Our customers press crushed fruit in small processing sheds and need a continuous machine that one person can run.
We want a screw press separator that parts juice from cake, and expect to sell 60 a year.

1. Handle 1,200 kg/h of crushed fruit at about 1 kg per litre.
2. Lumps up to 20 mm must leave with the cake at every setting.
3. Let no solids thicker than 0.6 mm into the juice.
4. Let the operator set the pressure on the cake anywhere from 1 to 1.8 bar.
5. Take our feed duct, which can end up to 1,850 mm above the floor. Its opening is 260 x 500 mm. Its flange has ten M10 holes: four along each long side at 188 mm pitch, in rows 360 mm apart, and one midway at each end, 564 mm apart.
6. If the inlet floods, return raw feed through a 50 mm bore hose, apart from the juice.
7. Drain juice by gravity through another such hose into a tank with its rim at 500 mm. Drop cake into a bin 600 mm square with its rim at 900 mm.
8. Fit a bay 2.4 m long, 0.8 m wide and 2.3 m high, hoses aside. Weigh no more than 750 kg. Stand on level concrete, held by M12 anchors.
9. Run from a 400 V, 50 Hz three-phase CEE 16 A socket. There is no compressed air.
10. Withstand acid juice, daily hosing and 0 to 35 °C. Whatever touches the fruit must be fit for food.
11. The screens are hosed after every shift, so the covers over them must come off without tools.
12. No moving part may be within reach while it runs. Opening a hand-released cover must stop it. Provide emergency stops at the drive and at the cake outlet.
13. A jam must stop the press without damage.
14. The shaft seal beside the drive must be renewable with the drive in place.

# The design

## From 1,200 kg/h to a screw

I choose a 200 mm screw at 18 rpm. On a 100 mm core at 190 mm pitch, the first pocket holds 23,560 mm² x 184 mm = 4.3 litres. That sweeps 4,680 l/h, so 1,200 kg/h needs pockets 26% full. I expect about 30%, or 1,400 kg/h.

The core grows to 148 mm and the pitch falls to 90 mm. The last pocket holds 1.27 litres, a squeeze of 3.4 to 1.

A 4 kW motor suits the socket. With about 94% gear efficiency it gives 4,000 x 0.94 / 1.885 rad/s = 2,000 N m.

## Stacking it over bin and tank

The bin sets the heights. The chute mouth is at 1,002 mm, the bed at 1,120, the screw's axis at 1,260 and the inlet flange at 1,654. The bed overhangs the legs at the cake end, so the bin stands clear of the feet. The juice pipe ends at 833 mm.

## Choices weighed

| Choice | Alternative | Why it loses |
|---|---|---|
| 200 mm screw | 160 mm, same proportions | About 710 kg/h at 18 rpm and 30% fill |
| Upright motor on a right-angle gear unit | Motor in line | Gear case, 92 mm adapter and 410 mm motor in a row make the press 2.49 m long; the bay is 2.4 m |
| Spring-loaded cone at the outlet | Fixed ring gap | Its pressure follows the flow and can't be set |
| | Air cylinder | No compressed air |
| 0.5 mm slotted liner in a 4 mm ported shell | Liner alone | Only 4 mm in every 54 is unslotted: 0.3 x 101.75 / 0.5 x 54 / 4 = 820 MPa |
| | Slots in the 4 mm shell | 0.5 mm slots are too fine for our laser in that thickness |
| Cage in side halves | One tube | It comes off only lengthwise, past cone, tail wall and bearing |

## A fine screen that holds 3 bar

Liner slots are 0.5 mm wide and lie over ports 14 mm wide. A strip of liner bridging a port sees 0.3 x 14² / (2 x 0.5²) x 2.22 / 1.72 = 152 MPa, as it also carries the load over a slot; 304 yields at about 190 MPa. The shell's 4 mm bridges, at 18 mm pitch, carry 0.3 x 102 x 18 / (4 x 4) = 34 MPa of hoop stress.

Each cage half is pushed outward with 203 x 390 x 0.3 = 23.8 kN. Four M12 studs share this at about 70 MPa. They sit 24 mm outside the shell, so prying adds to that and has to be worked out. The studs stand in two bars tenoned through the walls.

The flights clear liners and bars by 1.5 mm. A similar slotted liner in the inlet trough drains free juice before pressing.

Each pair of liners is cut 0.5 mm shorter than the space measured between the welded walls. With 1 mm of end play, all of it could gather at one joint and pass solids 0.4 mm too thick.

## Loading the cake

The cone slides on the tail shaft and doesn't turn. An 89 N/mm spring seats it with 1,240 N. Over the 15,160 mm² ring between the 203 mm bore and the 148 mm core, that is 0.8 bar. Screwing the nuts in by 17 mm, to the shaft's shoulder, gives about 2,750 N, or 1.8 bar.

A sleeve on the spring seat stops the cone before the coils close. The spring then presses with 4,780 N, just over 3 bar.

Full travel is 40 mm, but the stop moves with the nuts, so at the driest setting only 23 mm remain. A cone at 35° would then open 23 x sin 35° = 13 mm and hold back 20 mm lumps. At 65° it opens 23 x sin 65° = 21 mm, and the ring round its 161 mm nose is as wide. With the nuts 3 mm further in, the gap would be 20 x sin 65° = 18 mm. How the cake takes the sharp turn is still to be tested.

The nuts turn with the shaft and the seat stands still. A plain plastic face between them would make 2,750 N x 0.2 x 0.042 m x 1.9 rad/s = 44 W of heat, so a thrust ball bearing goes there.

Two breaker teeth between the last flight and the cone keep the cake plug from spinning.

## Thrust, torque and jams

Three bar over the bore is 9.7 kN. Drag on the flights adds to it, and I allow 25 kN, an estimate still to be tested. A jam at full torque could push harder; that thrust must be worked out and the bearings ordered for it. The shaft's shoulder passes it to the gear unit, so far specified with output bearings for 30 kN. Tie plates lead it from the drive plate back to the hopper.

A slip coupling limits a jam to 2,500 N m and a relay then stops the motor. Counting only the 53 mm circle beside the keyseat, the shaft sees 86 MPa in shear; 304 yields at about 0.58 x 190 = 110 MPa.

## Lining up a long weldment

No register sets the screw's line. The screw is centred in the cage on 1.5 mm feelers. Gear unit and tail bearing can each shift 3 mm and are bolted where they hang, the gear unit on shims. Its two dowel holes are then drilled and reamed through plate and flange together.

## Covers, washing and leaks

Six hand knobs hold each side panel, at about 7 kg the heaviest of these covers, so one person can run and open the press. The lids' stays have ears under the panels' lips, so the panels must come off first, and a switch behind each stops the press.

The inlet grate has 40 mm square openings 270 mm above the screw; ISO 13857 asks for 200 mm. Flooding feed leaves by a window into its own duct.

The drive-end seal has three split packing rings. Its follower draws back to leave 113 mm of working room.

A folded guard stands below and beside the shaft between seal and drive, and ends 9 mm under the top guard. Without it, a hand could reach the shaft from below or through the 92 mm gap under the tie plates. Two screws under the drive plate free it downward for work on the seal. A watertight cap from the gear maker covers the hollow shaft's end, which would otherwise turn within reach and rust.

## Pieces, materials and processes

At 60 a year I use laser, brake, rolls and lathe. The flights need simple forming dies.

| Pieces | Material | Process | What it asks |
|---|---|---|---|
| Stand | 304 tube, 80 x 40 x 3 | Saw, weld | One section, square cuts, capped ends |
| Walls, drive plate, ribs, flanges, bars | 304 plate | Laser, drill, tap | Stock thicknesses |
| Hood, pan, chute, duct, guards | 304 sheet, 2 to 3 mm | Laser, fold, TIG weld | Inside radius one thickness |
| Shells, liners, trough | 304 | Laser, fold where flanged, roll | Plain margins |
| Flights | 304, 6 mm | Laser, press to pitch | One blank for each pitch and core |
| Shafts, core, cone, seat | 304 | Turn, bore | Spigots in bored seats |
| Bushes, seal housing, follower | Acetal | Turn, drill | Wet running on steel |
| Shaft nuts | Phosphor bronze | Turn, thread | Don't gall on stainless |
| Spring | 301 spring steel | Coil, grind | 15 mm wire, five working coils |
| Hatch gaskets | Silicone sponge | Laser | One flat thickness |

Bought: geared motor, starter, stop, switches, bearings, packing, O-rings, shaft cap, knobs, handles and fasteners.

## Order of assembly

1. Weld the stand, then the press body, and bolt the body down.
2. Weld the screw, true its rims and pass it in from the cake end. Bolt in the teeth.
3. Measure between the walls and cut the liners to suit. Hang the lined cage halves and centre the screw.
4. Slide on cone, spring, seat and nuts. Fit tail wall and bearing.
5. Fit the seal and geared motor; shim, bolt, ream and dowel. Remove the feelers and turn the screw to check for rubbing.
6. Fit electrics, grate, hatches, shaft cap, guards, lids, panels and knobs.

## Check against the brief

| Need | Verdict |
|---|---|
| 1. 1,200 kg/h | To be tested; 1,400 expected at 30% fill |
| 2. 20 mm lumps | To be tested for the cake's sharp turn; at the driest setting the cone still opens 23 x sin 65° = 21 mm |
| 3. 0.6 mm solids | To be tested; slots are 0.5 mm, and liner joints at most 0.5 mm even with all the end play at one |
| 4. 1 to 1.8 bar | To be tested; the spring gives 0.8 to 1.8 bar at opening, with little to spare at the top, so the spring's order must ask for at least 0.18 x 15,160 = 2,730 N at 163 mm |
| 5. Feed duct | Met: ten holes to pattern, 269 x 506 mm throat for the 260 x 500 mm opening, flange at 1,654 mm, below 1,850 |
| 6. Overflow | Met for the separate duct and the 50 mm pipe that takes the hose; whether thick feed runs off through its 47 mm bore is to be tested |
| 7. Tank and bin | Met: 50 mm pipe at 833 mm, above the 500 mm rim; chute of about 440 x 300 mm at 1,002 mm, above the 900 mm rim. The hose must pass under a rail at 705 mm, and low rails keep a wheeled tank from rolling in |
| 8. Bay, mass, anchors | Met: about 2.1 of 2.4 m with the cable loop, 0.71 of 0.8 m, 2.03 of 2.3 m; about 645 of 750 kg; 14 mm anchor holes |
| 9. Supply | Met: 4 kW on a 6.3-10 A motor breaker, CEE 16 A plug, no air |
| 10. Environment | Met for the 304 that touches the fruit; acetal, EPDM rings and seal grease must still be ordered in food grade. 0 to 35 °C isn't shown: the acetal bushes' clearance has to be worked out. Seals, and the cap on the gear unit's plain steel hollow shaft, to be tested by hosing |
| 11. No tools | Met for the pressing screen; **missed** for the inlet screen, whose hatches have four nuts each and whose grate is bolted |
| 12. Guarding | Switches, both stops and the drive's guards met; **missed** at the open chute mouth |
| 13. Jams | **Missed** at the teeth: 2,500 N m on the tip of one, 80 mm from the axis, is 31 kN, and 31,250 x 25.4 / 750 = 1,060 MPa bends it. To be worked out, then tested: fatigue at the shaft's keyseat, which is below yield at 86 of 110 MPa, the thrust, and sideways bending of the cage bars, which is unproved |
| 14. Seal | Met: split rings, 113 mm of room |

Bars across the open chute would catch cake, so it needs another guard. The gear maker must still confirm the 30 kN rating. The walls keep only 9 mm between bore and bar slots, which are welded shut round the tenons.

The model below lacks these three changes, and all hold up its release:

1. Hood the whole bin from the chute, with a switch that stops the press when the bin leaves. The hood's shape, the bin's way in and the switch's place have to be worked out.
2. Put captive hand knobs and a guard switch on each hatch and the grate, work out the switches' places and cables, and ask the buyer whether the duct opens by hand.
3. Make the teeth of hardened 17-4 PH stainless and work out their section, their seats between the cage flanges, and the bars, for 31 kN at a tooth's tip.

design.py (build123d, millimetres) builds the pieces and their assembly, and ends with product, the parts list, where each made piece names the folder of its shop programs. Its other words: bodies: what moves as one, the first standing still; joins: how the copies of a body hold; joints: a tree, each at 0 in the pose drawn; after: joints that move first; holds_by: the pair that keeps a setting, or hand, or load; loose: taken away before the rest moves; stops: copies that meet at the end of a range; followers: pushed along until they touch; springs: their two ends; cables: drawn only; order: each copy with the way it comes from, and how far; show: about six seconds of the product at work; comes_out: pulls right out; seat: steadied by a rider; yearly: how many are made in a year; spec: the ratings, loads, sizes and flows of such a product. Part 1 of 3:

FILE: design.py
"""Screw press separator on a stand: 200 mm screw, 4 kW, 18 rpm, 1,400 kg/h. The cake travels toward -y."""
import math
from itertools import cycle

from build123d import *


SIDES = (-1, 1)  # left, right
SHEET, STOUT, PLATE, RIB, BAR_T, WALL, END_T = 2, 3, 4, 10, 12, 15, 20  # thicknesses; a fold's inside radius is one thickness
CLEAR = {5: 5.5, 6: 6.6, 8: 9, 10: 11, 12: 14, 20: 22}  # screw: clearance hole

# Stand and bed
TUBE_W, TUBE_D, TUBE_WALL, TUBE_R = 80, 40, 3, 6
STAND_L, STAND_W, BED_Z, BED_Y0, BED_Y1 = 1400, 530, 1120, -460, 1495
RAIL_Z, CROSS_Z, KNEE = (150, 745), (260, 860), 40
SOLE, FOOT, FOOT_T, ANCHORS = (180, 140), (140, 100), 6, (110, 70)
LEG_Y, RAIL_X, LEG_TOP = (TUBE_W / 2, STAND_L - TUBE_W / 2), (STAND_W - TUBE_D) / 2, BED_Z - TUBE_W

# Press body; each wall is placed by its face toward -y
AXIS_Z, TOP_Z, HOPPER_Z, HALF_W = 1260, 1480, 1650, 253
TAIL_Y, OUTLET_Y, HOPPER_Y, SEAL_Y = -420, -60, 735, 1024
STRIP_W, STRIP_T, STRIP_L, STRIP_X = 50, 15, 1200, 240
TAIL_FOOT_W, TAIL_FOOT_L, TAIL_FOOT_PITCH = 40, 200, 134
BODY_STUD_Y, STUD_L = (110, 770, 990), 120
SLEEVE_D, SLEEVE_WALL, SLEEVE_HOLE = 16, 2.5, 16.25
FLANGE_W, FLANGE_PITCH = 50, (180, 188)  # pitch of the feed duct's bolts
FLARE, FLARE_Z = 40, 25  # the trough's wings, from upright, and where they start
CLAMP_W, CLAMP_AT, CLAMP_PITCH = 20, 40, 115  # strips that hold the inlet liner on the wings
HATCH, HATCH_T, HATCH_Z, HATCH_SCREWS = (280, 150), 6, 1250, (260, 130)
WINDOW, GASKET_T, GASKET_GAP = (236, 106), 4, 2.6  # the nuts squeeze the gasket by 35%
WELL_X = 220  # inside of pan and chute
PAN_Z, PAN_FLAT, PAN_SLOPE = 935, 100, 11
DRAIN_Y, DRAIN_D, DRAIN_WALL, DRAIN_L = 550, 50, 1.5, 100  # takes a hose of 50 bore
CHUTE_Y, CHUTE_Z, APRON_Z = -108, 1002, 1055
DECK_Y, DECK_LIP, DUCT_Y, DUCT_X, DUCT_W, DUCT_H = 570, 25, 590, 181, 134, 138
WEIR, WEIR_Z, SPILL_Y, SPILL_Z = (100, 60), 1575, 700, 1507  # overflow window, and the pipe for a hose back to the feed tank
GRATE_Z, GRATE_T, MESH, MESH_PITCH, MESHES = 1630, 6, 40, 46, (5, 10)
LEDGE_L, LEDGE_W, LEDGE_PITCH = 260, 30, 184  # the grate is bolted on two ledges
SCREEN_Y, REAR_Y, STRIP_Z = OUTLET_Y + WALL, SEAL_Y + END_T, BED_Z + STRIP_T
SCREEN_L, HOPPER_L, HOPPER_MID = HOPPER_Y - SCREEN_Y, REAR_Y - HOPPER_Y, (HOPPER_Y + REAR_Y) / 2
THROAT, GRATE_BOLTS = (HOPPER_L - 2 * END_T, 2 * HALF_W), (LEDGE_PITCH, 2 * HALF_W - LEDGE_W)
TAIL_FOOT_Y, TAIL_FOOT_X = TAIL_Y + WALL + TAIL_FOOT_L / 2, HALF_W - TAIL_FOOT_W / 2
STUD_Y = (*(TAIL_FOOT_Y + s * TAIL_FOOT_PITCH / 2 for s in SIDES), *BODY_STUD_Y)

# Hood: two side panels and two lids
POST_W, POST_L, KNOB_Z, KNOB_PITCH, KNOB_STUD = 40, 270, 1315, 230, 12
POST_Y = (TAIL_Y + WALL + POST_W / 2, SCREEN_Y + POST_W / 2, HOPPER_Y - POST_W / 2)
KNOBS = [(y, KNOB_Z + s * KNOB_PITCH / 2) for y in POST_Y for s in SIDES]
PANEL_LIP, DRIP_LIP, DRIP_Y, RELIEF, GAP = 25, 45, (0, 690), 3, 1  # the panels' lips
LIDS = ((TAIL_Y - 3, OUTLET_Y + WALL / 2 - GAP), (OUTLET_Y + WALL / 2 + GAP, DUCT_Y - 4))
STAY_H, EAR_L, HANDLE_PITCH, REBATE_X = 20, 19, 120, HALF_W + SHEET - PANEL_LIP - GAP
STAY_Y = (TAIL_Y + WALL + GAP, OUTLET_Y - GAP - PLATE, SCREEN_Y + GAP, DECK_Y - 20)
CAP_D, CAP_L, CAP_FLANGE_D, CAP_PCD = 188, 72, 236, 214

# Drive
PLATE_Y, PLATE_T, PLATE_TOP, MOTOR_Y, MOTOR_Z = 1260, 20, 1485, 1430, 1615
DRIVE_FOOT_L, GUSSET, GUSSET_NOSE, GUSSET_X = 185, (160, 148), 48, 235
TIE_X, TIE_Z, TIE_H, TIE_BOLT_Y, TIE_BOLT_Z, TIE_LAP = 234, 1212, 236, 1155, (1248, 1321, 1394), 20
GUARD_LIP, GUARD_TAP = 22, 13
SHAFT_GUARD, SHAFT_GUARD_PITCH = (360, 322), 280  # width and height; its two screws
SPIGOT_D, FACE_PCD, FACE_D, FACE_T = 180, 215, 250, 16  # spigot and bolt circle of IEC 60072 FF215; the output face has them too
# The screw is centred in the cage on 1.5 feelers; gear unit and tail bearing are then bolted up where they hang, the gear unit on shims
FLOAT, SHIM_W, GEAR_WASHER_T, BEARING_WASHER_T = 3, 30, 6, 4  # each can shift by FLOAT all round
GEAR_TAP, DOWEL_D, DOWEL_L = 26, 10, 40  # two dowels keep the gear unit's place
GEAR_L, SHAFT_CAP, SHAFT_CAP_T, SHAFT_CAP_SCREWS, SHAFT_CAP_TAP = 215, (100, 100), 12, (72, 72), 10  # the cap covers the hollow shaft's end
BOX_Z, EYE_R = 180, 120  # terminal box and lifting eye, from the motor's face and axis
PLATE_BACK = PLATE_Y + PLATE_T
GEAR_Y = PLATE_BACK + SHEET
HOLLOW_Y, HOLLOW_D, HOLLOW_L, HOLLOW_STEP = GEAR_Y - 4, 85, 224, 190

# Starter and wiring, on the left of the drive plate
STARTER_W, STARTER_H, STARTER_D, STARTER_Z, STARTER_PLATE, STARTER_SCREWS = 100, 170, 110, 1370, (160, 230), (80, 194)
GLAND_D, GLAND_L, MOTOR_GLAND = 26, 26, (43, -121, BOX_Z)
EARTH_AT, LUG_T, LUG_END = (-68, -80), 0.8, (0, 20, 3.3)
STOP_Y, STOP_PLATE, STOP_PITCH, STOP_BOX = -150, (110, 64), 90, (68, 68, 53)  # second emergency stop, on the left by the cake outlet
SWITCH_Y, SWITCH_Z, SWITCH_L, SWITCH_GAP, BRACKET_X = 600, 1435, 70, 2, 235  # a guard switch behind each side panel
WALL_GLAND, CONTROL_GLANDS = (200, 115), [(STARTER_W / 2, y, STARTER_D / 2) for y in (35, -35)]  # their cables pass under the trough

# Screw, right-handed
SCREW_D, FLIGHT_T, FLIGHT_Y, PITCHES = 200, 6, 1007, (190, 190, 165, 145, 125, 105, 90)
SWEEP, WELD_GAP = 355, 0.1  # degrees: a flight is a little short of a turn, to clear the step of its dies
FEED_D, FEED_WALL, FEED_Y = 100, 10, 1012
CORE_D, CORE_BORE, TAPER_Y, TAPER_L, CORE_END, CORE_SPIGOT, BEVEL = 148, 70, 630, 630, -95, 40, 6
FEED_SOCKET, CORE_SOCKET, SOCKET_L, PLUG_L = 83, 73, 72, 70  # bored seats keep the screw's four lengths in line
PLUG_D, TAIL_PLUG_D, COLLAR_D, TAIL_COLLAR_D, COLLAR_L, SHOULDER_R = FEED_SOCKET - 0.1, CORE_SOCKET - 0.1, 88, 78, 9, 2
JOURNAL_D, DRIVE_D, DRIVE_L, DRIVE_KEY = 70, 60, 185, (18, 11, 160, 7)  # DIN 6885 key: width, height, length, seat depth
END_WASHER_D, END_TAP_L, END_HOLE_L = 70, 45, 55

# Stuffing box, greased, and repacked in place
HOUSING_D, HOUSING_T, HOUSING_PCD, HOUSING_TAP, THROAT_D, THROAT_L = 158, 58, 130, 13, JOURNAL_D + 1, 20
PACKING_D, PACKING_FREE, PACKING_L, FOLLOWER_NOSE, FOLLOWER_T, SEAL_STUD_L = 90, 30, 27, 30, 15, 115  # three split rings, 10 square
GREASE_D, GREASE_W, GREASE_Z, NIPPLE_L, NIPPLE_TAP = 79, 6, 12, 12, 14
ORING_D, ORING_CORD, ORING_SEAT = 80, 3, 2.3
FOLLOWER_Y = REAR_Y + THROAT_L + PACKING_L

# Cone and its loader
NOSE_Y, FLOOR_Y, CONE_ANGLE, CONE_L, CONE_RIM, CONE_WEB, BACK_D, HUB_D = -26, -115, 65, 40, 10, 15, 154, 80
NOSE_D, NOSE_BEVEL = 161, 3  # leaves lumps a ring 21 wide inside the bore
SKIRT_D, SLIDE_D, CONE_TRAVEL, WEEP_D, WEEP_PCD, WEEPS = CORE_D + 2, 60, 40, 14, 135, 8
WIPER_CORD, GROOVE_D, GROOVE_W, GROOVE_Z = 5, 156.5, 6, 6  # O-ring 148 x 5 between skirt and core, squeezed 15%
BUSH_D, BUSH_L, BUSH_FLANGE_T = 70, 65, 5
BUSH_PCD, BUSH_SCREWS, BUSH_TAP, BUSH_WASHER_T = 88, 3, 8, 1  # screws hold the cone's bush when cold shrinks it out of its fit
WIRE, SPRING_D, COILS, SPRING_FREE, SPRING_L = 15, 115, 5, 194, 180  # 89 N/mm: 1,240 N on the shut cone, 4,780 N (3.1 bar) at its stop
THREAD_D, THREAD_PITCH, THREAD_Y, THREAD_END, NECK_D, NECK_W = 56, 2, -321, -402, 53, 4
SEAT_D, SEAT_T, NUT_D, NUT_T, NUT_NOSE, PIN_D, PIN_L, PINS = 118, 10, 98, 25, 10, 8, 10, 6  # the nuts take a DIN 1810 B pin spanner
THRUST_BORE, THRUST_D, THRUST_T, THRUST_RING_T = 75, 100, 19, 5.5  # thrust ball bearing 51115 (ISO 104), between the seat and the turning nuts
COVER_R, COVER_X, COVER_L = 86, 160, 210
BEARING_D, BEARING_SPIGOT, BEARING_PCD, BEARING_T, GRUB_Z, SHAFT_END = 50, 110, 138, 14, 35, -470  # flange bearing UCFC 210
SPRING_Y = FLOOR_Y - CONE_WEB
SEAT_Y, CUP_L = SPRING_Y - SPRING_L - SEAT_T, BUSH_FLANGE_T + THRUST_T
NUT_Y = SEAT_Y - CUP_L + NUT_NOSE
NUT_IN, NUT_FREE, NUT_OUT = -17, SPRING_FREE - SPRING_L, 24  # the nuts' travel: to the shoulder (2,750 N), to no load, to the tail bearing

# Cage: two pairs of side halves, which hang on studs in two bars
BORE_D, LINER_T, SHELL_ARC, CAGE_R, RIB_R, TENON_R, TENON_W = 203, 0.5, 166, 151, 140, 121, 20
CAGE_L, LINER_L, RIB_PITCH, RIBS = SCREEN_L / 2 - 2, SCREEN_L / 2 - 0.25, 176, 3  # a pair of liners has 0.5 of end play in all
BOLT_R, BOLT_D, BOLT_PITCH, CAGE_STUD_L = 130, 13, 220, 70
BREAKER_Y, BREAKER_W, BREAKER_TIP, BREAKER_ROOT, BREAKER_TAP = -8, 20, 80, 115, 17  # a tooth in each bar, between the last flight and the cone
PORT_ARC, PORT_W, PORT_PITCH, PORTS = 8, 14, 18, 3  # a field of the screen: three ports in line in the backing, under seven slots in the liner
SLOT_W, SLOT_L, SLOT_ANGLE, SLOTS = 0.5, (PORTS - 1) * PORT_PITCH + PORT_W, 1.25, 7
FIELD_ANGLE, FIELD_L, BAY_FIELDS, INLET_FIELDS = 10.5, PORTS * PORT_PITCH, (15, 3), (17, 4)  # fields round and along; the cage is 10.6% open
BORE_R, LINER_R = BORE_D / 2, (BORE_D + LINER_T) / 2
SHELL_R, CAGE_X = BORE_R + LINER_T + 0.2, WALL / 2 + LINER_T + RIB
CAGE_Y = (SCREEN_Y + SCREEN_L / 4, HOPPER_Y - SCREEN_L / 4)

CUT = Mode.SUBTRACT
STANDING, HANGING = (Align.CENTER, Align.CENTER, Align.MIN), (Align.CENTER, Align.CENTER, Align.MAX)


def spaced(pitch, count):
    """Evenly spaced places about zero."""
    return [(k - (count - 1) / 2) * pitch for k in range(count)]


def bolt_circle(pcd, count=4):
    """Places on a pitch circle, straddling the centre lines."""
    return [Vector(pcd / 2, 0).rotate(Axis.Z, (k + 0.5) * 360 / count) for k in range(count)]


def fields(around, along, middle=0):
    """Angle from x, and place along z, of each field of a screen."""
    return [(a, middle + z) for z in spaced(FIELD_L, along) for a in spaced(FIELD_ANGLE, around)]


def ports(places):
    return [(a, z + step) for a, z in places for step in spaced(PORT_PITCH, PORTS)]


def slots(places):
    return [(a + step, z) for a, z in places for step in spaced(SLOT_ANGLE, SLOTS)]


CAGE_FIELDS, TROUGH_FIELDS = [at for bay in spaced(RIB_PITCH, RIBS - 1) for at in fields(*BAY_FIELDS, bay)], fields(*INLET_FIELDS)


def rectangle(x0, x1, y0, y1, mode=Mode.ADD):
    Polygon((x0, y0), (x1, y0), (x1, y1), (x0, y1), mode=mode)


def holes(places, d, mode=CUT):
    with Locations(*places):
        Circle(d / 2, mode=mode)


def folded(points, t=SHEET):
    """Section of a bent sheet through the corners of its middle line."""
    with BuildSketch() as section:
        with BuildLine():
            FilletPolyline(points, radius=1.5 * t)
        trace(line_width=t)
    return section.sketch


def turned(*profile):
    """A round piece about z from the (diameter, z) corners of its section."""
    with BuildPart() as piece:
        with BuildSketch(Plane.XZ):
            Polygon([(d / 2, z) for d, z in profile])
        revolve(axis=Axis.Z)
    return piece.part


def ring(d, bore, length, places=(), hole=0):
    with BuildPart() as piece:
        with BuildSketch():
            Circle(d / 2)
            Circle(bore / 2, mode=CUT)
            if places:
                holes(places, hole)
        extrude(amount=length)
    return piece.part


def plate(x0, x1, y0, y1, t, places=(), hole=0, corner=0):
    with BuildPart() as piece:
        with BuildSketch() as blank:
            rectangle(x0, x1, y0, y1)
            if corner:
                fillet(blank.vertices(), corner)
            if places:
                holes(places, hole)
        extrude(amount=t)
    return piece.part


def pad(size, t, places=(), hole=0, corner=0):
    """A plate about its middle."""
    return plate(-size[0] / 2, size[0] / 2, -size[1] / 2, size[1] / 2, t, places, hole, corner)


def corners(size):
    return [(x, y) for x in spaced(size[0], 2) for y in spaced(size[1], 2)]


def tube(length):
    with BuildPart() as piece:
        with BuildSketch():
            RectangleRounded(TUBE_W, TUBE_D, TUBE_R)
            offset(amount=-TUBE_WALL, mode=CUT)
        extrude(amount=length)
    return piece.part


def channel(width, lip, length, t=STOUT):
    """Sheet along x with both edges folded down; its top is z = 0."""
    y, z = (width - t) / 2, -t / 2
    with BuildPart() as piece:
        with BuildSketch(Plane.YZ):
            add(folded([(-y, -lip), (-y, z), (y, z), (y, -lip)], t))
        extrude(amount=length, dir=(1, 0, 0))
    return piece.part


def flared(r, t, knee, reach, length):
    """Sheet rolled to a U about z, with its bottom toward x; from the knee on, its wings lean out to y = reach."""
    with BuildPart() as piece:
        with BuildSketch():
            with BuildLine():
                FilletPolyline((0, r), (-knee, r), (-knee - (reach - r) / math.tan(math.radians(FLARE)), reach), radius=1.5 * t)
                mirror(about=Plane.XZ)
                CenterArc((0, 0), r, -90, 180)
            trace(line_width=t)
        extrude(amount=length / 2, both=True)
    return piece.part


def ported(backing, places):
    """The ports are narrow enough for a liner to bridge them at 3 bar."""
    with BuildPart() as piece:
        add(backing)
        with BuildSketch(*[Pos(0, 0, z) * Rot(0, 0, a - PORT_ARC / 2) * Rot(90, 0, 0) for a, z in ports(places)]):
            rectangle(BORE_R, RIB_R, -PORT_W / 2, PORT_W / 2)
        revolve(axis=Axis.Z, revolution_arc=PORT_ARC, mode=CUT)
    return piece.part


def slotted(foil, places):
    with BuildPart() as piece:
        add(foil)
        with Locations(*[Rot(0, 0, a) * Pos(LINER_R, 0, z) for a, z in slots(places)]):
            Box(SHEET, SLOT_W, SLOT_L, mode=CUT)
    return piece.part


# ---- Stand

def make_leg():
    return tube(LEG_TOP - PLATE - FOOT_T)


def make_long_rail():
    return tube(STAND_L - 2 * TUBE_W)


def make_cross_rail():
    return tube(STAND_W - 2 * TUBE_D)


RAIL_HOLES = [(RAIL_X - STRIP_X, y - BED_Y0) for y in STUD_Y]


def make_bed_rail():
    with BuildPart() as rail:
        add(tube(BED_Y1 - BED_Y0))
        with BuildSketch(Plane.YZ):
            holes(RAIL_HOLES, SLEEVE_HOLE, Mode.ADD)
        extrude(amount=TUBE_W, both=True, mode=CUT)
    return rail.part


def make_sleeve():
    """Carries a stud's clamping force through the hollow bed rail, and closes the rail."""
    return ring(SLEEVE_D, SLEEVE_D - 2 * SLEEVE_WALL, TUBE_W)


def make_tube_cap():
    return pad((TUBE_D, TUBE_W), PLATE, corner=TUBE_R)


def make_sole_plate():
    return pad(SOLE, PLATE, corners(ANCHORS), CLEAR[12], 3)  # for M12 anchors


def make_foot_plate():
    return pad(FOOT, FOOT_T, corners(ANCHORS), CLEAR[12], 3)


def gusset(length, height, nose):
    with BuildPart() as piece:
        with BuildSketch():
            Polygon((0, 0), (length, 0), (length, nose), (5, height), (0, height))
        extrude(amount=RIB / 2, both=True)
    return piece.part


def make_knee():
    return gusset(KNEE, KNEE, 5)


def make_drive_gusset():
    return gusset(*GUSSET, GUSSET_NOSE)


def make_drive_foot():
    return plate(0, DRIVE_FOOT_L, -STRIP_W / 2, STRIP_W / 2, PLATE_T)


DOWELS = [(x, 0) for x in spaced(FACE_PCD, 2)]


def make_drive_plate():
    with BuildPart() as piece:
        add(plate(-HALF_W, HALF_W, BED_Z - AXIS_Z, PLATE_TOP - AXIS_Z, PLATE_T, bolt_circle(FACE_PCD, 8), 12 + 2 * FLOAT))
        Hole(SPIGOT_D / 2 + FLOAT)
        with Locations(*DOWELS):
            Hole(DOWEL_D / 2)  # drilled and reamed together with the gear unit's flange, once that is lined up and bolted
        with Locations(*[Plane((x, BED_Z - AXIS_Z, PLATE_T / 2), z_dir=(0, -1, 0)) for x in spaced(SHAFT_GUARD_PITCH, 2)]):
            Hole(6 / 2, GUARD_TAP)  # M6 for the shaft guard
            Hole(5 / 2, GUARD_TAP + 4)
    return piece.part


def make_gear_shim():
    """Fills the gap that is left at a bolt, so that bolting up doesn't bend the shaft."""
    with BuildPart() as shim:  # a pack of leaves, made up to suit
        with BuildSketch():
            Rectangle(SHIM_W, SHIM_W)
            with Locations((-SHIM_W / 2, 0)):
                SlotCenterToCenter(SHIM_W, CLEAR[12], mode=CUT)
        extrude(amount=SHEET)
    return shim.part


STARTER_HOLES = [*corners(STARTER_SCREWS), EARTH_AT]
STOP_HOLES = [(x, 0) for x in spaced(STOP_PITCH, 2)]
TIE_HOLES = [(0, z - TIE_Z) for z in TIE_BOLT_Z]


def make_starter_plate():
    return pad(STARTER_PLATE, FOOT_T, STARTER_HOLES, 6, 5)


def make_stop_plate():
    return pad(STOP_PLATE, FOOT_T, STOP_HOLES, 6, 5)


def make_outer_tie():
    """The ties carry the screw's thrust from the drive plate back to the hopper."""
    return plate(-TIE_LAP, PLATE_Y - TIE_BOLT_Y, 0, TIE_H, BAR_T, TIE_HOLES, CLEAR[10])


def make_inner_tie():
    with BuildPart() as tie:
        add(plate(REAR_Y - TIE_BOLT_Y, TIE_LAP, 0, TIE_H, BAR_T, TIE_HOLES, 10))
        with Locations(Plane((0, TIE_H, BAR_T / 2), z_dir=(0, 1, 0))):
            Hole(6 / 2, GUARD_TAP)  # M6 for the guard
            Hole(5 / 2, GUARD_TAP + 4)
    return tie.part


# ---- Press body

STRIP_HOLES = [(y - SCREEN_Y, 0) for y in BODY_STUD_Y]
TAIL_FOOT_HOLES = [(x, STRIP_X - TAIL_FOOT_X) for x in spaced(TAIL_FOOT_PITCH, 2)]


def make_base_strip():
    return plate(0, STRIP_L, -STRIP_W / 2, STRIP_W / 2, STRIP_T, STRIP_HOLES, 10)

def make_tail_foot():
    return pad((TAIL_FOOT_L, TAIL_FOOT_W), STRIP_T, TAIL_FOOT_HOLES, 10)


def hood_wall():
    """Outline about the screw's axis, with a rebate for each side panel's lip."""
    top = TOP_Z - AXIS_Z
    with BuildSketch() as outline:
        rectangle(-HALF_W, HALF_W, BED_Z - AXIS_Z, top - SHEET)
        fillet(outline.vertices().group_by(Axis.Y)[-1], SHEET + GAP)
        rectangle(-REBATE_X, REBATE_X, 0, top)
    return outline.sketch


def hopper_end():
    """Outline about the screw's axis, notched over the base strips."""
    tongue = STRIP_X - STRIP_W / 2
    with BuildSketch() as outline:
        rectangle(-HALF_W, HALF_W, STRIP_Z - AXIS_Z, HOPPER_Z - AXIS_Z)
        rectangle(-tongue, tongue, BED_Z - AXIS_Z, 0)
        holes([WALL_GLAND], 16)  # M16 x 1.5
    return outline.sketch


def cage_seat():
    """The bore, and two mortises that set the cage bars true to it."""
    with BuildSketch() as openings:
        Circle(BORE_R)
        with GridLocations(0, 2 * TENON_R, 1, 2):
            Rectangle(WALL + 0.3, TENON_W + 0.3)
    return openings.sketch


def make_tail_wall():
    with BuildPart() as wall:
        with BuildSketch():
            add(hood_wall())
            Circle(BEARING_SPIGOT / 2 + FLOAT, mode=CUT)
            holes(bolt_circle(BEARING_PCD), 10)
            holes(bolt_circle(CAP_PCD), 6)
        extrude(amount=WALL)
    return wall.part


def make_outlet_wall():
    with BuildPart() as wall:
        with BuildSketch():
            add(hood_wall())
            add(cage_seat(), mode=CUT)
        extrude(amount=WALL)
    return wall.part

def make_hopper_wall():
    with BuildPart() as wall:
        with BuildSketch():
            add(hopper_end())
            add(cage_seat(), mode=CUT)
            with Locations((DUCT_X, WEIR_Z - AXIS_Z)):
                RectangleRounded(*WEIR, 10, mode=CUT)
        extrude(amount=END_T)
    return wall.part


def make_seal_wall():
    with BuildPart() as wall:
        with BuildSketch():
            add(hopper_end())
            Circle(JOURNAL_D / 2 + 2, mode=CUT)
        extrude(amount=END_T)
        with Locations((0, 0, END_T)), Locations(*bolt_circle(HOUSING_PCD)):
            Hole(8 / 2, HOUSING_TAP)  # M8, blind so that no juice passes the O-ring
            Hole(6.8 / 2, HOUSING_TAP + 3)
    return wall.part


def make_hopper_side():
    """Built about the hatch, through which the inlet screen is hosed from below."""
    with BuildPart() as side:
        add(plate(-HOPPER_L / 2, HOPPER_L / 2, STRIP_Z - HATCH_Z, HOPPER_Z - HATCH_Z, PLATE, corners(HATCH_SCREWS), 6))
        with BuildSketch():
            RectangleRounded(*WINDOW, 15)
        extrude(amount=PLATE, mode=CUT)
    return side.part


def make_hatch():
    return pad(HATCH, HATCH_T, corners(HATCH_SCREWS), CLEAR[6], 5)


def make_gasket():
    with BuildPart() as gasket:
        add(pad(HATCH, GASKET_T, corners(HATCH_SCREWS), CLEAR[6], 5))
        with BuildSketch():
            RectangleRounded(*WINDOW, 15)
        extrude(amount=GASKET_T, mode=CUT)
    return gasket.part


def make_hopper_flange():
    xs, ys = spaced(FLANGE_PITCH[0], 3), spaced(FLANGE_PITCH[1], 4)
    places = [(x, y) for x in xs for y in ys if x or abs(y) > HALF_W]
    with BuildPart() as flange:
        add(pad((HOPPER_L + 2 * FLANGE_W, 2 * (HALF_W + FLANGE_W)), PLATE, places, CLEAR[10], 3))
        with BuildSketch():
            Rectangle(*THROAT)
        extrude(amount=PLATE, mode=CUT)
    return flange.part


LEDGE_HOLES = [(x, 0) for x in spaced(LEDGE_PITCH, 2)]


def make_ledge():
    return pad((LEDGE_L, LEDGE_W), RIB, LEDGE_HOLES, 8)


def make_grate():
    """Keeps hands from the screw; it is unbolted to clean or clear the trough."""
    with BuildPart() as grate:
        with BuildSketch():
            Rectangle(*[size - 4 for size in THROAT])
            with GridLocations(MESH_PITCH, MESH_PITCH, *MESHES):
                Rectangle(MESH, MESH, mode=CUT)
            holes(corners(GRATE_BOLTS), CLEAR[8])
        extrude(amount=GRATE_T)
    return grate.part


TROUGH_R, INLET_L = SHELL_R + PLATE / 2, THROAT[0] - 0.5
CLAMP_HOLES = [(x, 0) for x in spaced(CLAMP_PITCH, 3)]
WINGS = [Rot(a, 0, 0) * Pos(-FLARE_Z, TROUGH_R) * Rot(0, 0, -FLARE) * Pos(-CLAMP_AT, -PLATE / 2) * Rot(90, 0, 90) for a in (0, 180)]
WING_HOLES = [wing * Pos(at) for wing in WINGS for at in CLAMP_HOLES]


def plain_trough():
    with BuildPart() as trough:
        add(flared(TROUGH_R, PLATE, FLARE_Z, HALF_W - PLATE / 2 * math.cos(math.radians(FLARE)), THROAT[0]))
        with Locations(*WING_HOLES):
            Hole(6 / 2, PLATE)
    return trough.part


def make_trough():
    """Backs the inlet liner, through which free juice drains before the pulp is pressed."""
    return ported(plain_trough(), TROUGH_FIELDS)


def plain_inlet_liner():
    """Its wings lie on the trough's."""
    sin, cos = math.sin(math.radians(FLARE)), math.cos(math.radians(FLARE))
    knee = FLARE_Z + ((PLATE + LINER_T) / 2 - (TROUGH_R - LINER_R) * cos) / sin
    with BuildPart() as liner:
        add(flared(LINER_R, LINER_T, knee, LINER_R + (CLAMP_AT + CLAMP_W / 2) * sin, INLET_L))
        with Locations(*WING_HOLES):
            Cylinder(8 / 2, SHEET, mode=CUT)
    return liner.part


def make_inlet_liner():
    return slotted(plain_inlet_liner(), TROUGH_FIELDS)


def make_liner_clamp():
    return pad((INLET_L - 2, CLAMP_W), PLATE, CLAMP_HOLES, CLEAR[6], 2)


def make_deck():
    return channel(2 * HALF_W - GAP, DECK_LIP, HOPPER_Y - DECK_Y)


def make_duct():
    """Leads what spills through the hopper's window to the overflow pipe, apart from the juice."""
    with BuildPart() as duct:
        add(channel(DUCT_W, DUCT_H, HOPPER_Y - DUCT_Y - SHEET, SHEET))
        with Locations(Plane((SPILL_Y - DUCT_Y - SHEET, DUCT_W / 2, SPILL_Z - TOP_Z - DUCT_H), z_dir=(0, 1, 0))):
            Hole(DRAIN_D / 2 - DRAIN_WALL, SHEET)
    return duct.part


def make_duct_end():
    with BuildPart() as end:
        with BuildSketch() as blank:
            rectangle(-DUCT_W / 2, DUCT_W / 2, 0, DUCT_H)
            fillet(blank.vertices().group_by(Axis.Y)[-1], 2 * SHEET)
        extrude(amount=SHEET)
    return end.part


def pan_line():
    """Middle of the pan's floor about the drain, from under the outlet wall to under the seal wall."""
    ends, rim = (OUTLET_Y + WALL / 2 - DRAIN_Y, SEAL_Y + END_T / 2 - DRAIN_Y), BED_Z - PAN_Z
    floor = [(x, (abs(x) - PAN_FLAT / 2) * math.tan(math.radians(PAN_SLOPE))) for x in (ends[0], *spaced(PAN_FLAT, 2), ends[1])]
    return [(ends[0], rim), *floor, (ends[1], rim)]


def make_pan_floor():
    with BuildPart() as floor:
        with BuildSketch(Plane.XZ):
            add(folded(pan_line(), STOUT))
        extrude(amount=WELL_X, both=True)
        Hole(DRAIN_D / 2 - DRAIN_WALL)
    return floor.part


def make_pan_side():
    line = pan_line()
    with BuildPart() as side:
        with BuildSketch() as blank:
            Polygon(line)
            fillet(blank.vertices().sort_by(Axis.Y)[:4], 1.5 * STOUT)
            offset(amount=STOUT / 2, kind=Kind.INTERSECTION)
            split(bisect_by=Plane.ZX.offset(line[0][1]), keep=Keep.BOTTOM)
        extrude(amount=STOUT / 2, both=True)
    return side.part


def make_drain_pipe():
    return ring(DRAIN_D, DRAIN_D - 2 * DRAIN_WALL, DRAIN_L)


def make_chute_apron():
    with BuildPart() as apron:
        with BuildSketch(Plane.XZ):
            add(folded([(0, 0), (0, APRON_Z - CHUTE_Z), (OUTLET_Y - CHUTE_Y + 3, BED_Z - CHUTE_Z - 3)], STOUT))
        extrude(amount=WELL_X, both=True)
    return apron.part


def make_chute():
    return channel(2 * (WELL_X + STOUT), CHUTE_Y - TAIL_Y - WALL, BED_Z - CHUTE_Z)


def make_cap_flange():
    return ring(CAP_FLANGE_D, CAP_D - 2 * SHEET, PLATE, bolt_circle(CAP_PCD), CLEAR[6])


def make_cap_wall():
    return ring(CAP_D, CAP_D - 2 * SHEET, CAP_L - PLATE - SHEET)


def make_cap_end():
    with BuildPart() as end:
        Cylinder(CAP_D / 2, SHEET, align=STANDING)
    return end.part


def make_shaft_guard():
    """Keeps hands from the shaft, below and beside it; its tongue is screwed under the drive plate."""
    length, end = PLATE_Y - REAR_Y - 4 * GAP, PLATE_BACK - REAR_Y - 3 * GAP
    places = [(PLATE_Y + PLATE_T / 2 - REAR_Y - 2 * GAP, y) for y in spaced(SHAFT_GUARD_PITCH, 2)]
    with BuildPart() as guard:
        add(channel(*SHAFT_GUARD, length))
        with Locations((0, 0, -STOUT)):
            add(plate(length, end, *spaced(SHAFT_GUARD_PITCH + 50, 2), STOUT, places, CLEAR[6]))
        Box(50, 30, 3 * STOUT, mode=CUT)  # lets the grease gun in and water out
    return guard.part


def make_guard():
    with BuildPart() as guard:
        with Locations((REAR_Y + 2 * GAP - TIE_BOLT_Y, 0)):
            add(channel(2 * (TIE_X + BAR_T + 2 * STOUT), GUARD_LIP, PLATE_Y - REAR_Y - 4 * GAP))
        with GridLocations(0, 2 * TIE_X - BAR_T, 1, 2):
            Hole(CLEAR[6] / 2)
    return guard.part


# ---- Hood

POST_HOLES = [(x, 0) for x in spaced(KNOB_PITCH, 2)]


def make_post():
    return pad((POST_L, POST_W), RIB, POST_HOLES, 8)  # takes the knobs


def make_right_panel():
    """The top lip traps the lids; the lower lip sheds spray into the pan. z = 0 is the bed's top."""
    top, low, end, reach = TOP_Z - BED_Z, STRIP_T + GAP, DECK_Y - 2 * GAP, 2.5 * SHEET
    with BuildPart() as panel:
        with BuildSketch(Plane.XZ) as blank:
            rectangle(TAIL_Y, HOPPER_Y - 2 * GAP, low, top - SHEET)
            rectangle(TAIL_Y, SCREEN_Y - 2 * GAP, GAP, low)
            chamfer(blank.vertices().group_by(Axis.X)[-1] + blank.vertices().group_by(Axis.Y)[0], RELIEF)
            rectangle(TAIL_Y, end + RELIEF, top - reach, top, CUT)
            rectangle(DRIP_Y[0] - RELIEF, DRIP_Y[1] + RELIEF, low, low + reach, CUT)
            holes([(y, z - BED_Z) for y, z in KNOBS], 10)
        extrude(amount=SHEET / 2, both=True)
        for start, stop, edge, way, lip in ((TAIL_Y, end, top, -1, PANEL_LIP), (*DRIP_Y, low, 1, DRIP_LIP)):
            with BuildSketch(Plane.YZ.offset(start)):
                z = edge + way * SHEET / 2
                add(folded([(0, edge + way * reach), (0, z), (lip - SHEET / 2, z)]))
            extrude(amount=stop - start, dir=(1, 0, 0))
    return panel.part


def make_left_panel():
    return mirror(make_right_panel(), Plane.XZ)


HANDLE_HOLES = [(x, 0) for x in spaced(HANDLE_PITCH, 2)]


def lid(x0, x1):
    return pad((x1 - x0, 2 * (HALF_W + SHEET)), SHEET, HANDLE_HOLES, CLEAR[6], 3)


def make_cake_lid():
    return lid(*LIDS[0])


def make_screen_lid():
    return lid(*LIDS[1])


def make_lid_stay():
    """Stiffens and locates a lid. Its ears lie under the panels' lips, so the lid only lifts once the guard switches are open."""
    ear, tip = -SHEET - GAP, REBATE_X + EAR_L
    with BuildPart() as stay:
        with BuildSketch():
            Polygon((0, 0), (0, -STAY_H), (tip, -STAY_H), (tip, ear - 5), (tip - 10, ear), (REBATE_X, ear), (REBATE_X, 0))
            mirror(about=Plane.YZ)
        extrude(amount=PLATE)
    return stay.part


def make_switch_bracket():
    return plate(-20, 20, -15, TOP_Z - STOUT - SWITCH_Z, PLATE, [(0, 0)], 12.5)


# ---- Cage

BOLT_Z = spaced(BOLT_PITCH, 2)
BAR_HOLES = [(y + z - SCREEN_Y, BOLT_R) for y in CAGE_Y for z in BOLT_Z]
BREAKER_AT = (BREAKER_Y - SCREEN_Y, CAGE_R, WALL / 2)


def make_cage_bar():
    """Its tenons are welded from the walls' far sides, so that no seam lies under the cage."""
    with BuildPart() as bar:
        with BuildSketch():
            rectangle(0, SCREEN_L, BORE_R, CAGE_R)
            rectangle(-WALL, SCREEN_L + END_T, TENON_R - TENON_W / 2, TENON_R + TENON_W / 2)
            rectangle(*[BREAKER_AT[0] + x for x in spaced(BREAKER_W + 0.3, 2)], BORE_R, BREAKER_ROOT, CUT)
            holes(BAR_HOLES, 12)
        extrude(amount=WALL)
        with Locations(Plane(BREAKER_AT, z_dir=(0, 1, 0))):
            Hole(CLEAR[8] / 2, CAGE_R - BREAKER_ROOT)
    return bar.part


def make_breaker():
    """Keeps the plug of cake from turning with the screw."""
    with BuildPart() as tooth:
        add(plate(-BREAKER_W / 2, BREAKER_W / 2, BREAKER_TIP, BREAKER_ROOT, WALL))
        with Locations(Plane((0, BREAKER_ROOT, WALL / 2), z_dir=(0, 1, 0))):
            Hole(8 / 2, BREAKER_TAP)  # M8
            Hole(6.8 / 2, BREAKER_TAP + 3)
    return tooth.part


def make_cage_flange():
    edge = (SHELL_R + PLATE) * math.sin(math.radians(SHELL_ARC / 2))
    return plate(-CAGE_L / 2, CAGE_L / 2, edge, CAGE_R, RIB, [(z, BOLT_R) for z in BOLT_Z], BOLT_D)


def make_cage_rib():
    with BuildPart() as rib:
        with BuildSketch():
            Circle(RIB_R)
            Circle(SHELL_R + PLATE, mode=CUT)
            split(bisect_by=Plane.YZ.offset(CAGE_X))
        extrude(amount=RIB / 2, both=True)
    return rib.part


def make_cage_shell():
    with BuildPart() as shell:
        with BuildSketch(Plane.XZ.rotated((0, 0, -SHELL_ARC / 2))):
            rectangle(SHELL_R, SHELL_R + PLATE, -CAGE_L / 2, CAGE_L / 2)
        revolve(axis=Axis.Z, revolution_arc=SHELL_ARC)
    return ported(shell.part, CAGE_FIELDS)


def plain_liner():
    """Its two flanges are clamped between the cage and the bars."""
    r, x, half = LINER_R, (WALL + LINER_T) / 2, math.radians(SHELL_ARC / 2)
    flange = [(r * math.cos(half), r * math.sin(half)), (x, (r - x * math.cos(half)) / math.sin(half)), (x, CAGE_R)]
    with BuildPart() as liner:
        with BuildSketch():
            with BuildLine():
                FilletPolyline(flange, radius=1.5 * LINER_T)
                mirror(about=Plane.XZ)
                CenterArc((0, 0), r, -SHELL_ARC / 2, SHELL_ARC)
            trace(line_width=LINER_T)
        extrude(amount=LINER_L / 2, both=True)
        with BuildSketch(Plane.YZ):
            holes([(s * BOLT_R, z) for s in SIDES for z in BOLT_Z], CLEAR[12], Mode.ADD)
        extrude(amount=WALL, mode=CUT)
    return liner.part


def make_liner():
    return slotted(plain_liner(), CAGE_FIELDS)


# ---- Screw; z runs with the cake, except on the drive shaft

def core_radius(y):
    return (FEED_D + (CORE_D - FEED_D) * max(TAPER_Y - y, 0) / TAPER_L) / 2


def flight_y(turn, angle=0):
    return FLIGHT_Y - (sum(PITCHES[:turn]) * SWEEP + PITCHES[turn] * angle) / 360


def flight_root(turn, angle=0):
    return core_radius(flight_y(turn, angle)) + 0.2


def flight_half(pitch, r):
    """Half of a flight's thickness, measured along the axis at radius r."""
    return FLIGHT_T / 2 * math.hypot(1, pitch / math.tau / r)


def make_flight(turn):
    """Formed from a split ring; its bore follows the core."""
    pitch, rim = PITCHES[turn], SCREW_D / 2
    with BuildPart() as flight:
        for angle in (*range(0, SWEEP, 15), SWEEP - WELD_GAP):
            z, root = pitch * angle / 360, flight_root(turn, angle)
            thick, thin = flight_half(pitch, root), flight_half(pitch, rim)
            with BuildSketch(Plane.XZ.rotated((0, 0, angle))):
                Polygon((root, z - thick), (rim, z - thin), (rim, z + thin), (root, z + thick))
        loft()
    return flight.part


def key(size):
    """A round-ended parallel key along z, standing on x = 0."""
    width, height, length, _ = size
    with BuildPart() as piece:
        with BuildSketch(Plane.YZ):
            SlotOverall(length, width, rotation=90)
        extrude(amount=height)
    return piece.part


def drive_shaft_profile():
    """From the gear end; z = 0 is the feed tube's end."""
    shoulder, d = HOLLOW_Y - FEED_Y, DRIVE_D - 0.03
    end = shoulder + DRIVE_L
    return [(d - 4, end), (d, end - 2), (d, shoulder), (JOURNAL_D - 1, shoulder), (JOURNAL_D, shoulder - 1),
            (JOURNAL_D, COLLAR_L), (COLLAR_D, COLLAR_L), (COLLAR_D, 0), (PLUG_D, 0), (PLUG_D, 2 - PLUG_L), (PLUG_D - 4, -PLUG_L)]


DRIVE_KEY_AT = (DRIVE_D / 2 - DRIVE_KEY[3], 0, HOLLOW_Y - FEED_Y + DRIVE_L / 2)


def make_drive_shaft():
    profile = drive_shaft_profile()
    with BuildPart() as shaft:
        add(turned((0, profile[0][1]), *profile, (0, -PLUG_L)))
        fillet(shaft.edges().filter_by_position(Axis.Z, *[HOLLOW_Y - FEED_Y] * 2).sort_by(SortBy.LENGTH)[0], SHOULDER_R)
        with Locations((0, 0, profile[0][1])):
            Hole(20 / 2, END_TAP_L)  # M20
            Hole(17.5 / 2, END_HOLE_L)
        with Locations(DRIVE_KEY_AT):
            add(key(DRIVE_KEY), mode=CUT)
    return shaft.part


def make_feed_tube():
    length = FEED_Y - TAPER_Y
    with BuildPart() as feed:
        add(ring(FEED_D, FEED_D - 2 * FEED_WALL, length))
        with Locations(Pos(0, 0, length), Rot(180, 0, 0)):
            Hole(FEED_SOCKET / 2, SOCKET_L)
    return feed.part


def core_profile():
    """From the spigot; the cone's skirt covers the parallel end, whose chamfer leads its O-ring on."""
    end = TAPER_Y - CORE_END
    return [(PLUG_D - 2, -CORE_SPIGOT), (PLUG_D, 1 - CORE_SPIGOT), (PLUG_D, 0), (FEED_D - 2 * BEVEL, 0),
            (2 * core_radius(TAPER_Y - BEVEL), BEVEL), (CORE_D, TAPER_L), (CORE_D, end - 6), (CORE_D - 4, end)]


def make_core():
    with BuildPart() as core:
        add(turned((CORE_BORE, -CORE_SPIGOT), *core_profile(), (CORE_BORE, TAPER_Y - CORE_END)))
        with Locations((0, 0, TAPER_Y - CORE_END)):
            Hole(CORE_SOCKET / 2, SOCKET_L)
    return core.part


def tail_shaft_profile():
    """From the bearing end; z = 0 is the core's end."""
    end, thread, neck = (CORE_END - y for y in (SHAFT_END, THREAD_END, THREAD_Y + NECK_W))
    journal, slide = BEARING_D - 0.03, SLIDE_D - 0.3  # pressing closes a bush by 0.1
    return [(journal - 4, end), (journal, end - 2), (journal, thread), (THREAD_D, thread - 3), (THREAD_D, neck), (slide, neck - 3),
            (slide, COLLAR_L), (TAIL_COLLAR_D, COLLAR_L), (TAIL_COLLAR_D, 0), (TAIL_PLUG_D, 0), (TAIL_PLUG_D, 2 - PLUG_L), (TAIL_PLUG_D - 4, -PLUG_L)]

def make_tail_shaft():
    with BuildPart() as shaft:
        add(turned((0, CORE_END - SHAFT_END), *tail_shaft_profile(), (0, -PLUG_L)))
        with Locations((0, 0, CORE_END - THREAD_Y - NECK_W)):
            add(ring(SLIDE_D, NECK_D, NECK_W), mode=CUT)  # relief of the M56 x 2 thread
    return shaft.part


def cone_diameter(z):
    """Shut, the cone sits in the outlet wall's bore."""
    return BORE_D - 0.1 + 2 * (z - NOSE_Y + OUTLET_Y) * math.tan(math.radians(CONE_ANGLE))


SKIRT_L, CONE_D = NOSE_Y - FLOOR_Y, cone_diameter(CONE_L)
CONE_FOOT = NOSE_Y - OUTLET_Y - (BORE_D - 0.1 - NOSE_D) / 2 / math.tan(math.radians(CONE_ANGLE))  # where the nose meets the cone
CONE_BACK, CONE_END = SKIRT_L + CONE_WEB, SKIRT_L + BUSH_L - BUSH_FLANGE_T
CONE_PROFILE = [(NOSE_D - 2 * NOSE_BEVEL, 0), (NOSE_D, NOSE_BEVEL), (NOSE_D, CONE_FOOT), (CONE_D, CONE_L), (CONE_D, CONE_L + CONE_RIM), (BACK_D, CONE_BACK),
                (HUB_D, CONE_BACK), (HUB_D, CONE_END - 1), (HUB_D - 2, CONE_END)]
CONE_BORE = [(SKIRT_D, 0), (SKIRT_D, SKIRT_L), (BUSH_D + 2, SKIRT_L), (BUSH_D, SKIRT_L + 1)]
BUSH_PROFILE = [(BUSH_D - 1, BUSH_L), (BUSH_D + 0.1, BUSH_L - 2), (BUSH_D + 0.1, BUSH_FLANGE_T), (NUT_D, BUSH_FLANGE_T), (NUT_D, 0)]
BUSH_BORE = [(SLIDE_D + 2, 0), (SLIDE_D, 1), (SLIDE_D, BUSH_L)]
BUSH_HOLES = bolt_circle(BUSH_PCD, BUSH_SCREWS)
SEAT_L = SEAT_T + SPRING_L - (CONE_END - CONE_BACK) - CONE_TRAVEL
SEAT_PROFILE = [(HUB_D - 2, SEAT_L), (HUB_D, SEAT_L - 1), (HUB_D, SEAT_T), (SEAT_D, SEAT_T), (SEAT_D, -CUP_L)]

SEAT_BORE = [(THRUST_D + 1, -CUP_L), (THRUST_D + 1, 0), (BUSH_D + 2, 0), (BUSH_D, 1), (BUSH_D, SEAT_L)]
NUT_PROFILE = [(THRUST_BORE - 2, 0), (THRUST_BORE - 0.05, 1), (THRUST_BORE - 0.05, NUT_NOSE),  # the nose centres the thrust bearing
               (NUT_D - 2, NUT_NOSE), (NUT_D, NUT_NOSE + 1), (NUT_D, NUT_T - 1), (NUT_D - 2, NUT_T)]
PIN_HOLES = [Rot(0, 0, 360 * k / PINS) * Pos(NUT_D / 2, 0, (NUT_NOSE + NUT_T) / 2) * Rot(0, 90, 0) for k in range(PINS)]
HOUSING_BORE = [(ORING_D + 2 * ORING_CORD, 0), (ORING_D + 2 * ORING_CORD, ORING_SEAT), (THROAT_D, ORING_SEAT),
                (THROAT_D, THROAT_L), (PACKING_D, THROAT_L), (PACKING_D, HOUSING_T - 2), (PACKING_D + 2, HOUSING_T)]
NIPPLE = Pos(0, -HOUSING_D / 2, GREASE_Z) * Rot(90, 0, 0)
FOLLOWER_L = FOLLOWER_NOSE + FOLLOWER_T
FOLLOWER_PROFILE = [(PACKING_D - 0.5, 0), (PACKING_D - 0.5, FOLLOWER_NOSE), (HOUSING_D, FOLLOWER_NOSE), (HOUSING_D, FOLLOWER_L)]


def make_cone():
    """The holes in its back let the room behind the O-ring breathe, drain and be rinsed."""
    with BuildPart() as cone:
        add(turned(*CONE_PROFILE, (BUSH_D, CONE_END), *CONE_BORE[::-1]))
        with Locations((0, 0, GROOVE_Z)):
            Cylinder(GROOVE_D / 2, GROOVE_W, align=STANDING, mode=CUT)
        with Locations((0, 0, CONE_BACK)), Locations(*bolt_circle(WEEP_PCD, WEEPS)):
            Hole(WEEP_D / 2, CONE_WEB)
        with Locations(Location((0, 0, SKIRT_L), (180, 0, 0))), Locations(*BUSH_HOLES):
            Hole(5 / 2, BUSH_TAP)  # M5, blind so that the spring's seat stays whole
            Hole(4.2 / 2, BUSH_TAP + 3)
    return cone.part


def make_cone_bush():
    """One is pressed into the cone and screwed to it; one is pressed into the spring seat, where the spring clamps its flange on the thrust bearing."""
    with BuildPart() as bush:
        add(turned(*BUSH_PROFILE, *BUSH_BORE))
        with Locations(*BUSH_HOLES):
            Hole(CLEAR[5] / 2)
    return bush.part


def make_spring():
    return ring(SPRING_D, SPRING_D - 2 * WIRE, SPRING_L)  # a coil whose ends are closed and ground flat


def make_spring_cover():
    """Shields spring, nuts and thread from a hand in the chute; it is open above for the spanner."""
    return flared(COVER_R + STOUT / 2, STOUT, FLARE_Z, COVER_X, COVER_L)


def make_spring_seat():
    """Its sleeve guides the spring and stops the cone; its cup shields the thrust bearing and keeps the grease in."""
    return turned(*SEAT_PROFILE, *SEAT_BORE)


def make_shaft_nut():
    """Bronze, which doesn't gall on the shaft; it lies in the spring cover, where no juice or cake comes."""
    with BuildPart() as piece:
        add(turned((THREAD_D, 0), *NUT_PROFILE, (THREAD_D, NUT_T)))
        with Locations(*PIN_HOLES):
            Hole(PIN_D / 2, PIN_L)
    return piece.part


def make_end_washer():
    return ring(END_WASHER_D, CLEAR[20], RIB)


def make_seal_housing():
    """Grease in the throat keeps grit from the packing."""
    with BuildPart() as housing:
        add(turned(*HOUSING_BORE, (HOUSING_D, HOUSING_T), (HOUSING_D, 0)))
        with Locations((0, 0, GREASE_Z)):
            Cylinder(GREASE_D / 2, GREASE_W, mode=CUT)
        with Locations(NIPPLE):
            Hole(6 / 2, NIPPLE_TAP)  # M6
            Hole(5 / 2, (HOUSING_D - THROAT_D) / 2)
        with Locations(*bolt_circle(HOUSING_PCD)):
            Hole(CLEAR[8] / 2)
    return housing.part


def make_packing_follower():
    with BuildPart() as follower:
        add(turned((THROAT_D, 0), *FOLLOWER_PROFILE, (THROAT_D, FOLLOWER_L)))
        with Locations(*bolt_circle(HOUSING_PCD)):
            Hole(CLEAR[8] / 2)
    return follower.part


# ---- Bought parts

def make_motor():
    with BuildPart() as motor:
        add(turned((0, -60), (28, -60), (28, -4), (SPIGOT_D, -4), (SPIGOT_D, 0), (280, 0), (280, FACE_T), (160, FACE_T),
                   (170, 62), (204, 64), (204, 290), (244, 290), (244, 356), (164, 410), (0, 410)))
        fillet(motor.edges().filter_by(GeomType.CIRCLE).filter_by_position(Axis.Z, 350, 420), 14)  # fan cowl
        with BuildSketch(Plane.XY.offset(FACE_T)), PolarLocations(FACE_PCD / 2, 4):
            RegularPolygon(9, 6, major_radius=False)  # heads of the flange bolts
        extrude(amount=7.5)
        with BuildSketch(Plane.XY.offset(FACE_T)), PolarLocations(96, 4, 45):
            RectangleRounded(44, 44, 8)  # legs of the end shield
        extrude(amount=64 - FACE_T)
        for size, near, far in ((86, 88, 135), (100, 135, 158), (106, 158, 184)):  # terminal box and its lid
            with BuildSketch(Plane.XZ.offset(near)), Locations((0, BOX_Z)):
                RectangleRounded(size, size, 10)
            extrude(amount=far - near)
        fillet(motor.faces().sort_by(Axis.Y)[0].edges(), 4)
        with BuildSketch(Plane.XZ.offset(184)), Locations((0, BOX_Z)), GridLocations(82, 82, 2, 2):
            Circle(4.5)
        extrude(amount=2.5)
        with Locations(Location(MOTOR_GLAND, (0, 90, 0))):
            Cylinder(GLAND_D / 2, GLAND_L, align=STANDING)
        with Locations(Plane.ZY * Pos(BOX_Z, 0, EYE_R)):
            Cylinder(15, 24, align=HANGING)
            Hole(10 / 2, 20)
        with BuildSketch(Plane.XY.offset(64)), PolarLocations(109, 17, 10, 170):
            Rectangle(20, 5)  # fins
            mirror(about=Plane.XZ)
        extrude(amount=222)
        for r, start, arc, low, high in ((122, -172, 37, 294, 342), (119, -142, 14, 135, 216)):  # rating plates
            with BuildSketch(Plane.XZ.rotated((0, 0, start))):
                rectangle(r - 1, r + 1, low, high)
            revolve(axis=Axis.Z, revolution_arc=arc)
        with BuildSketch(Plane.XY.offset(410)), GridLocations(16, 16, 6, 6):
            Rectangle(10, 10)  # air intake
        extrude(amount=-6, mode=CUT)
    return motor.part


def make_starter():
    """Start latches the contactor; an emergency stop, a guard switch, a jam, an overload or a power cut releases it."""
    with BuildPart() as starter:
        add(pad((STARTER_W, STARTER_H + 46), PLATE, corners(STARTER_SCREWS), CLEAR[6], 8))
        add(pad((STARTER_W, STARTER_H), STARTER_D, corner=8))
        fillet(starter.edges().group_by(Axis.Z)[-1], 4)
        with Locations(*[(0, y, STARTER_D) for y in spaced(70, 2)]):
            Cylinder(11, 12, align=STANDING)
        with Locations((0, -35, STARTER_D + 12)):
            Cone(20, 16, 10, align=STANDING)
        with Locations(Location((0, STARTER_H / 2, STARTER_D / 2), (-90, 0, 0)), Location((-STARTER_W / 2, 0, STARTER_D / 2), (0, -90, 0)),
                       *[Location(at, (0, 90, 0)) for at in CONTROL_GLANDS]):
            Cylinder(GLAND_D / 2, GLAND_L, align=STANDING)
        with Locations(Location((0, -STARTER_H / 2, STARTER_D / 2), (90, 0, 0))):
            add(turned((0, 0), (62, 0), (62, 20), (56, 20), (56, 57), (50, 57), (50, 20), (0, 20)))  # CEE 16 A plug; its changer sets the rotation
    return starter.part


def make_emergency_stop():
    width, height, depth = STOP_BOX
    with BuildPart() as stop:
        add(pad(STOP_PLATE, PLATE, STOP_HOLES, CLEAR[6], 5))
        add(pad((width, height), depth, corner=8))
        with Locations((0, 0, depth)):
            add(turned((0, 0), (22, 0), (22, 12), (40, 12), (32, 22), (0, 22)))
        with Locations(Location((0, -height / 2, depth / 2), (90, 0, 0))):
            Cylinder(GLAND_D / 2, GLAND_L, align=STANDING)
    return stop.part


def make_guard_switch():
    """Senses the side panel in front of its face."""
    return turned((0, 0), (12, 0), (12, 10 - SWITCH_L), (8, 8 - SWITCH_L), (8, -SWITCH_L), (0, -SWITCH_L))


def make_gland():
    with BuildPart() as gland:  # with an insert for two cables
        add(turned((0, -8), (16, -8), (16, 0), (15.2, 0), (15.2, 5.5), (21.2, 5.5), (21.2, 20), (15.2, 25), (0, 25)))
        add(hexagon(19, 3.5))
        Hole(10 / 2)
    return gland.part


def make_earth_lug():
    with BuildPart() as lug:
        add(plate(-5.5, 5.5, -5.5, 16, LUG_T, [(0, 0)], 6.4, 5))
        with Locations(Location(LUG_END, (90, 0, 0))):
            Cylinder(3, 9, align=STANDING)
    return lug.part


def make_eye_bolt():
    with BuildPart() as eye:
        add(turned((0, -17), (10, -17), (10, 0), (25, 0), (16, 7), (0, 7)))
        with Locations((0, 0, 22)):
            Torus(17.5, 5, rotation=(0, 90, 0))
    return eye.part
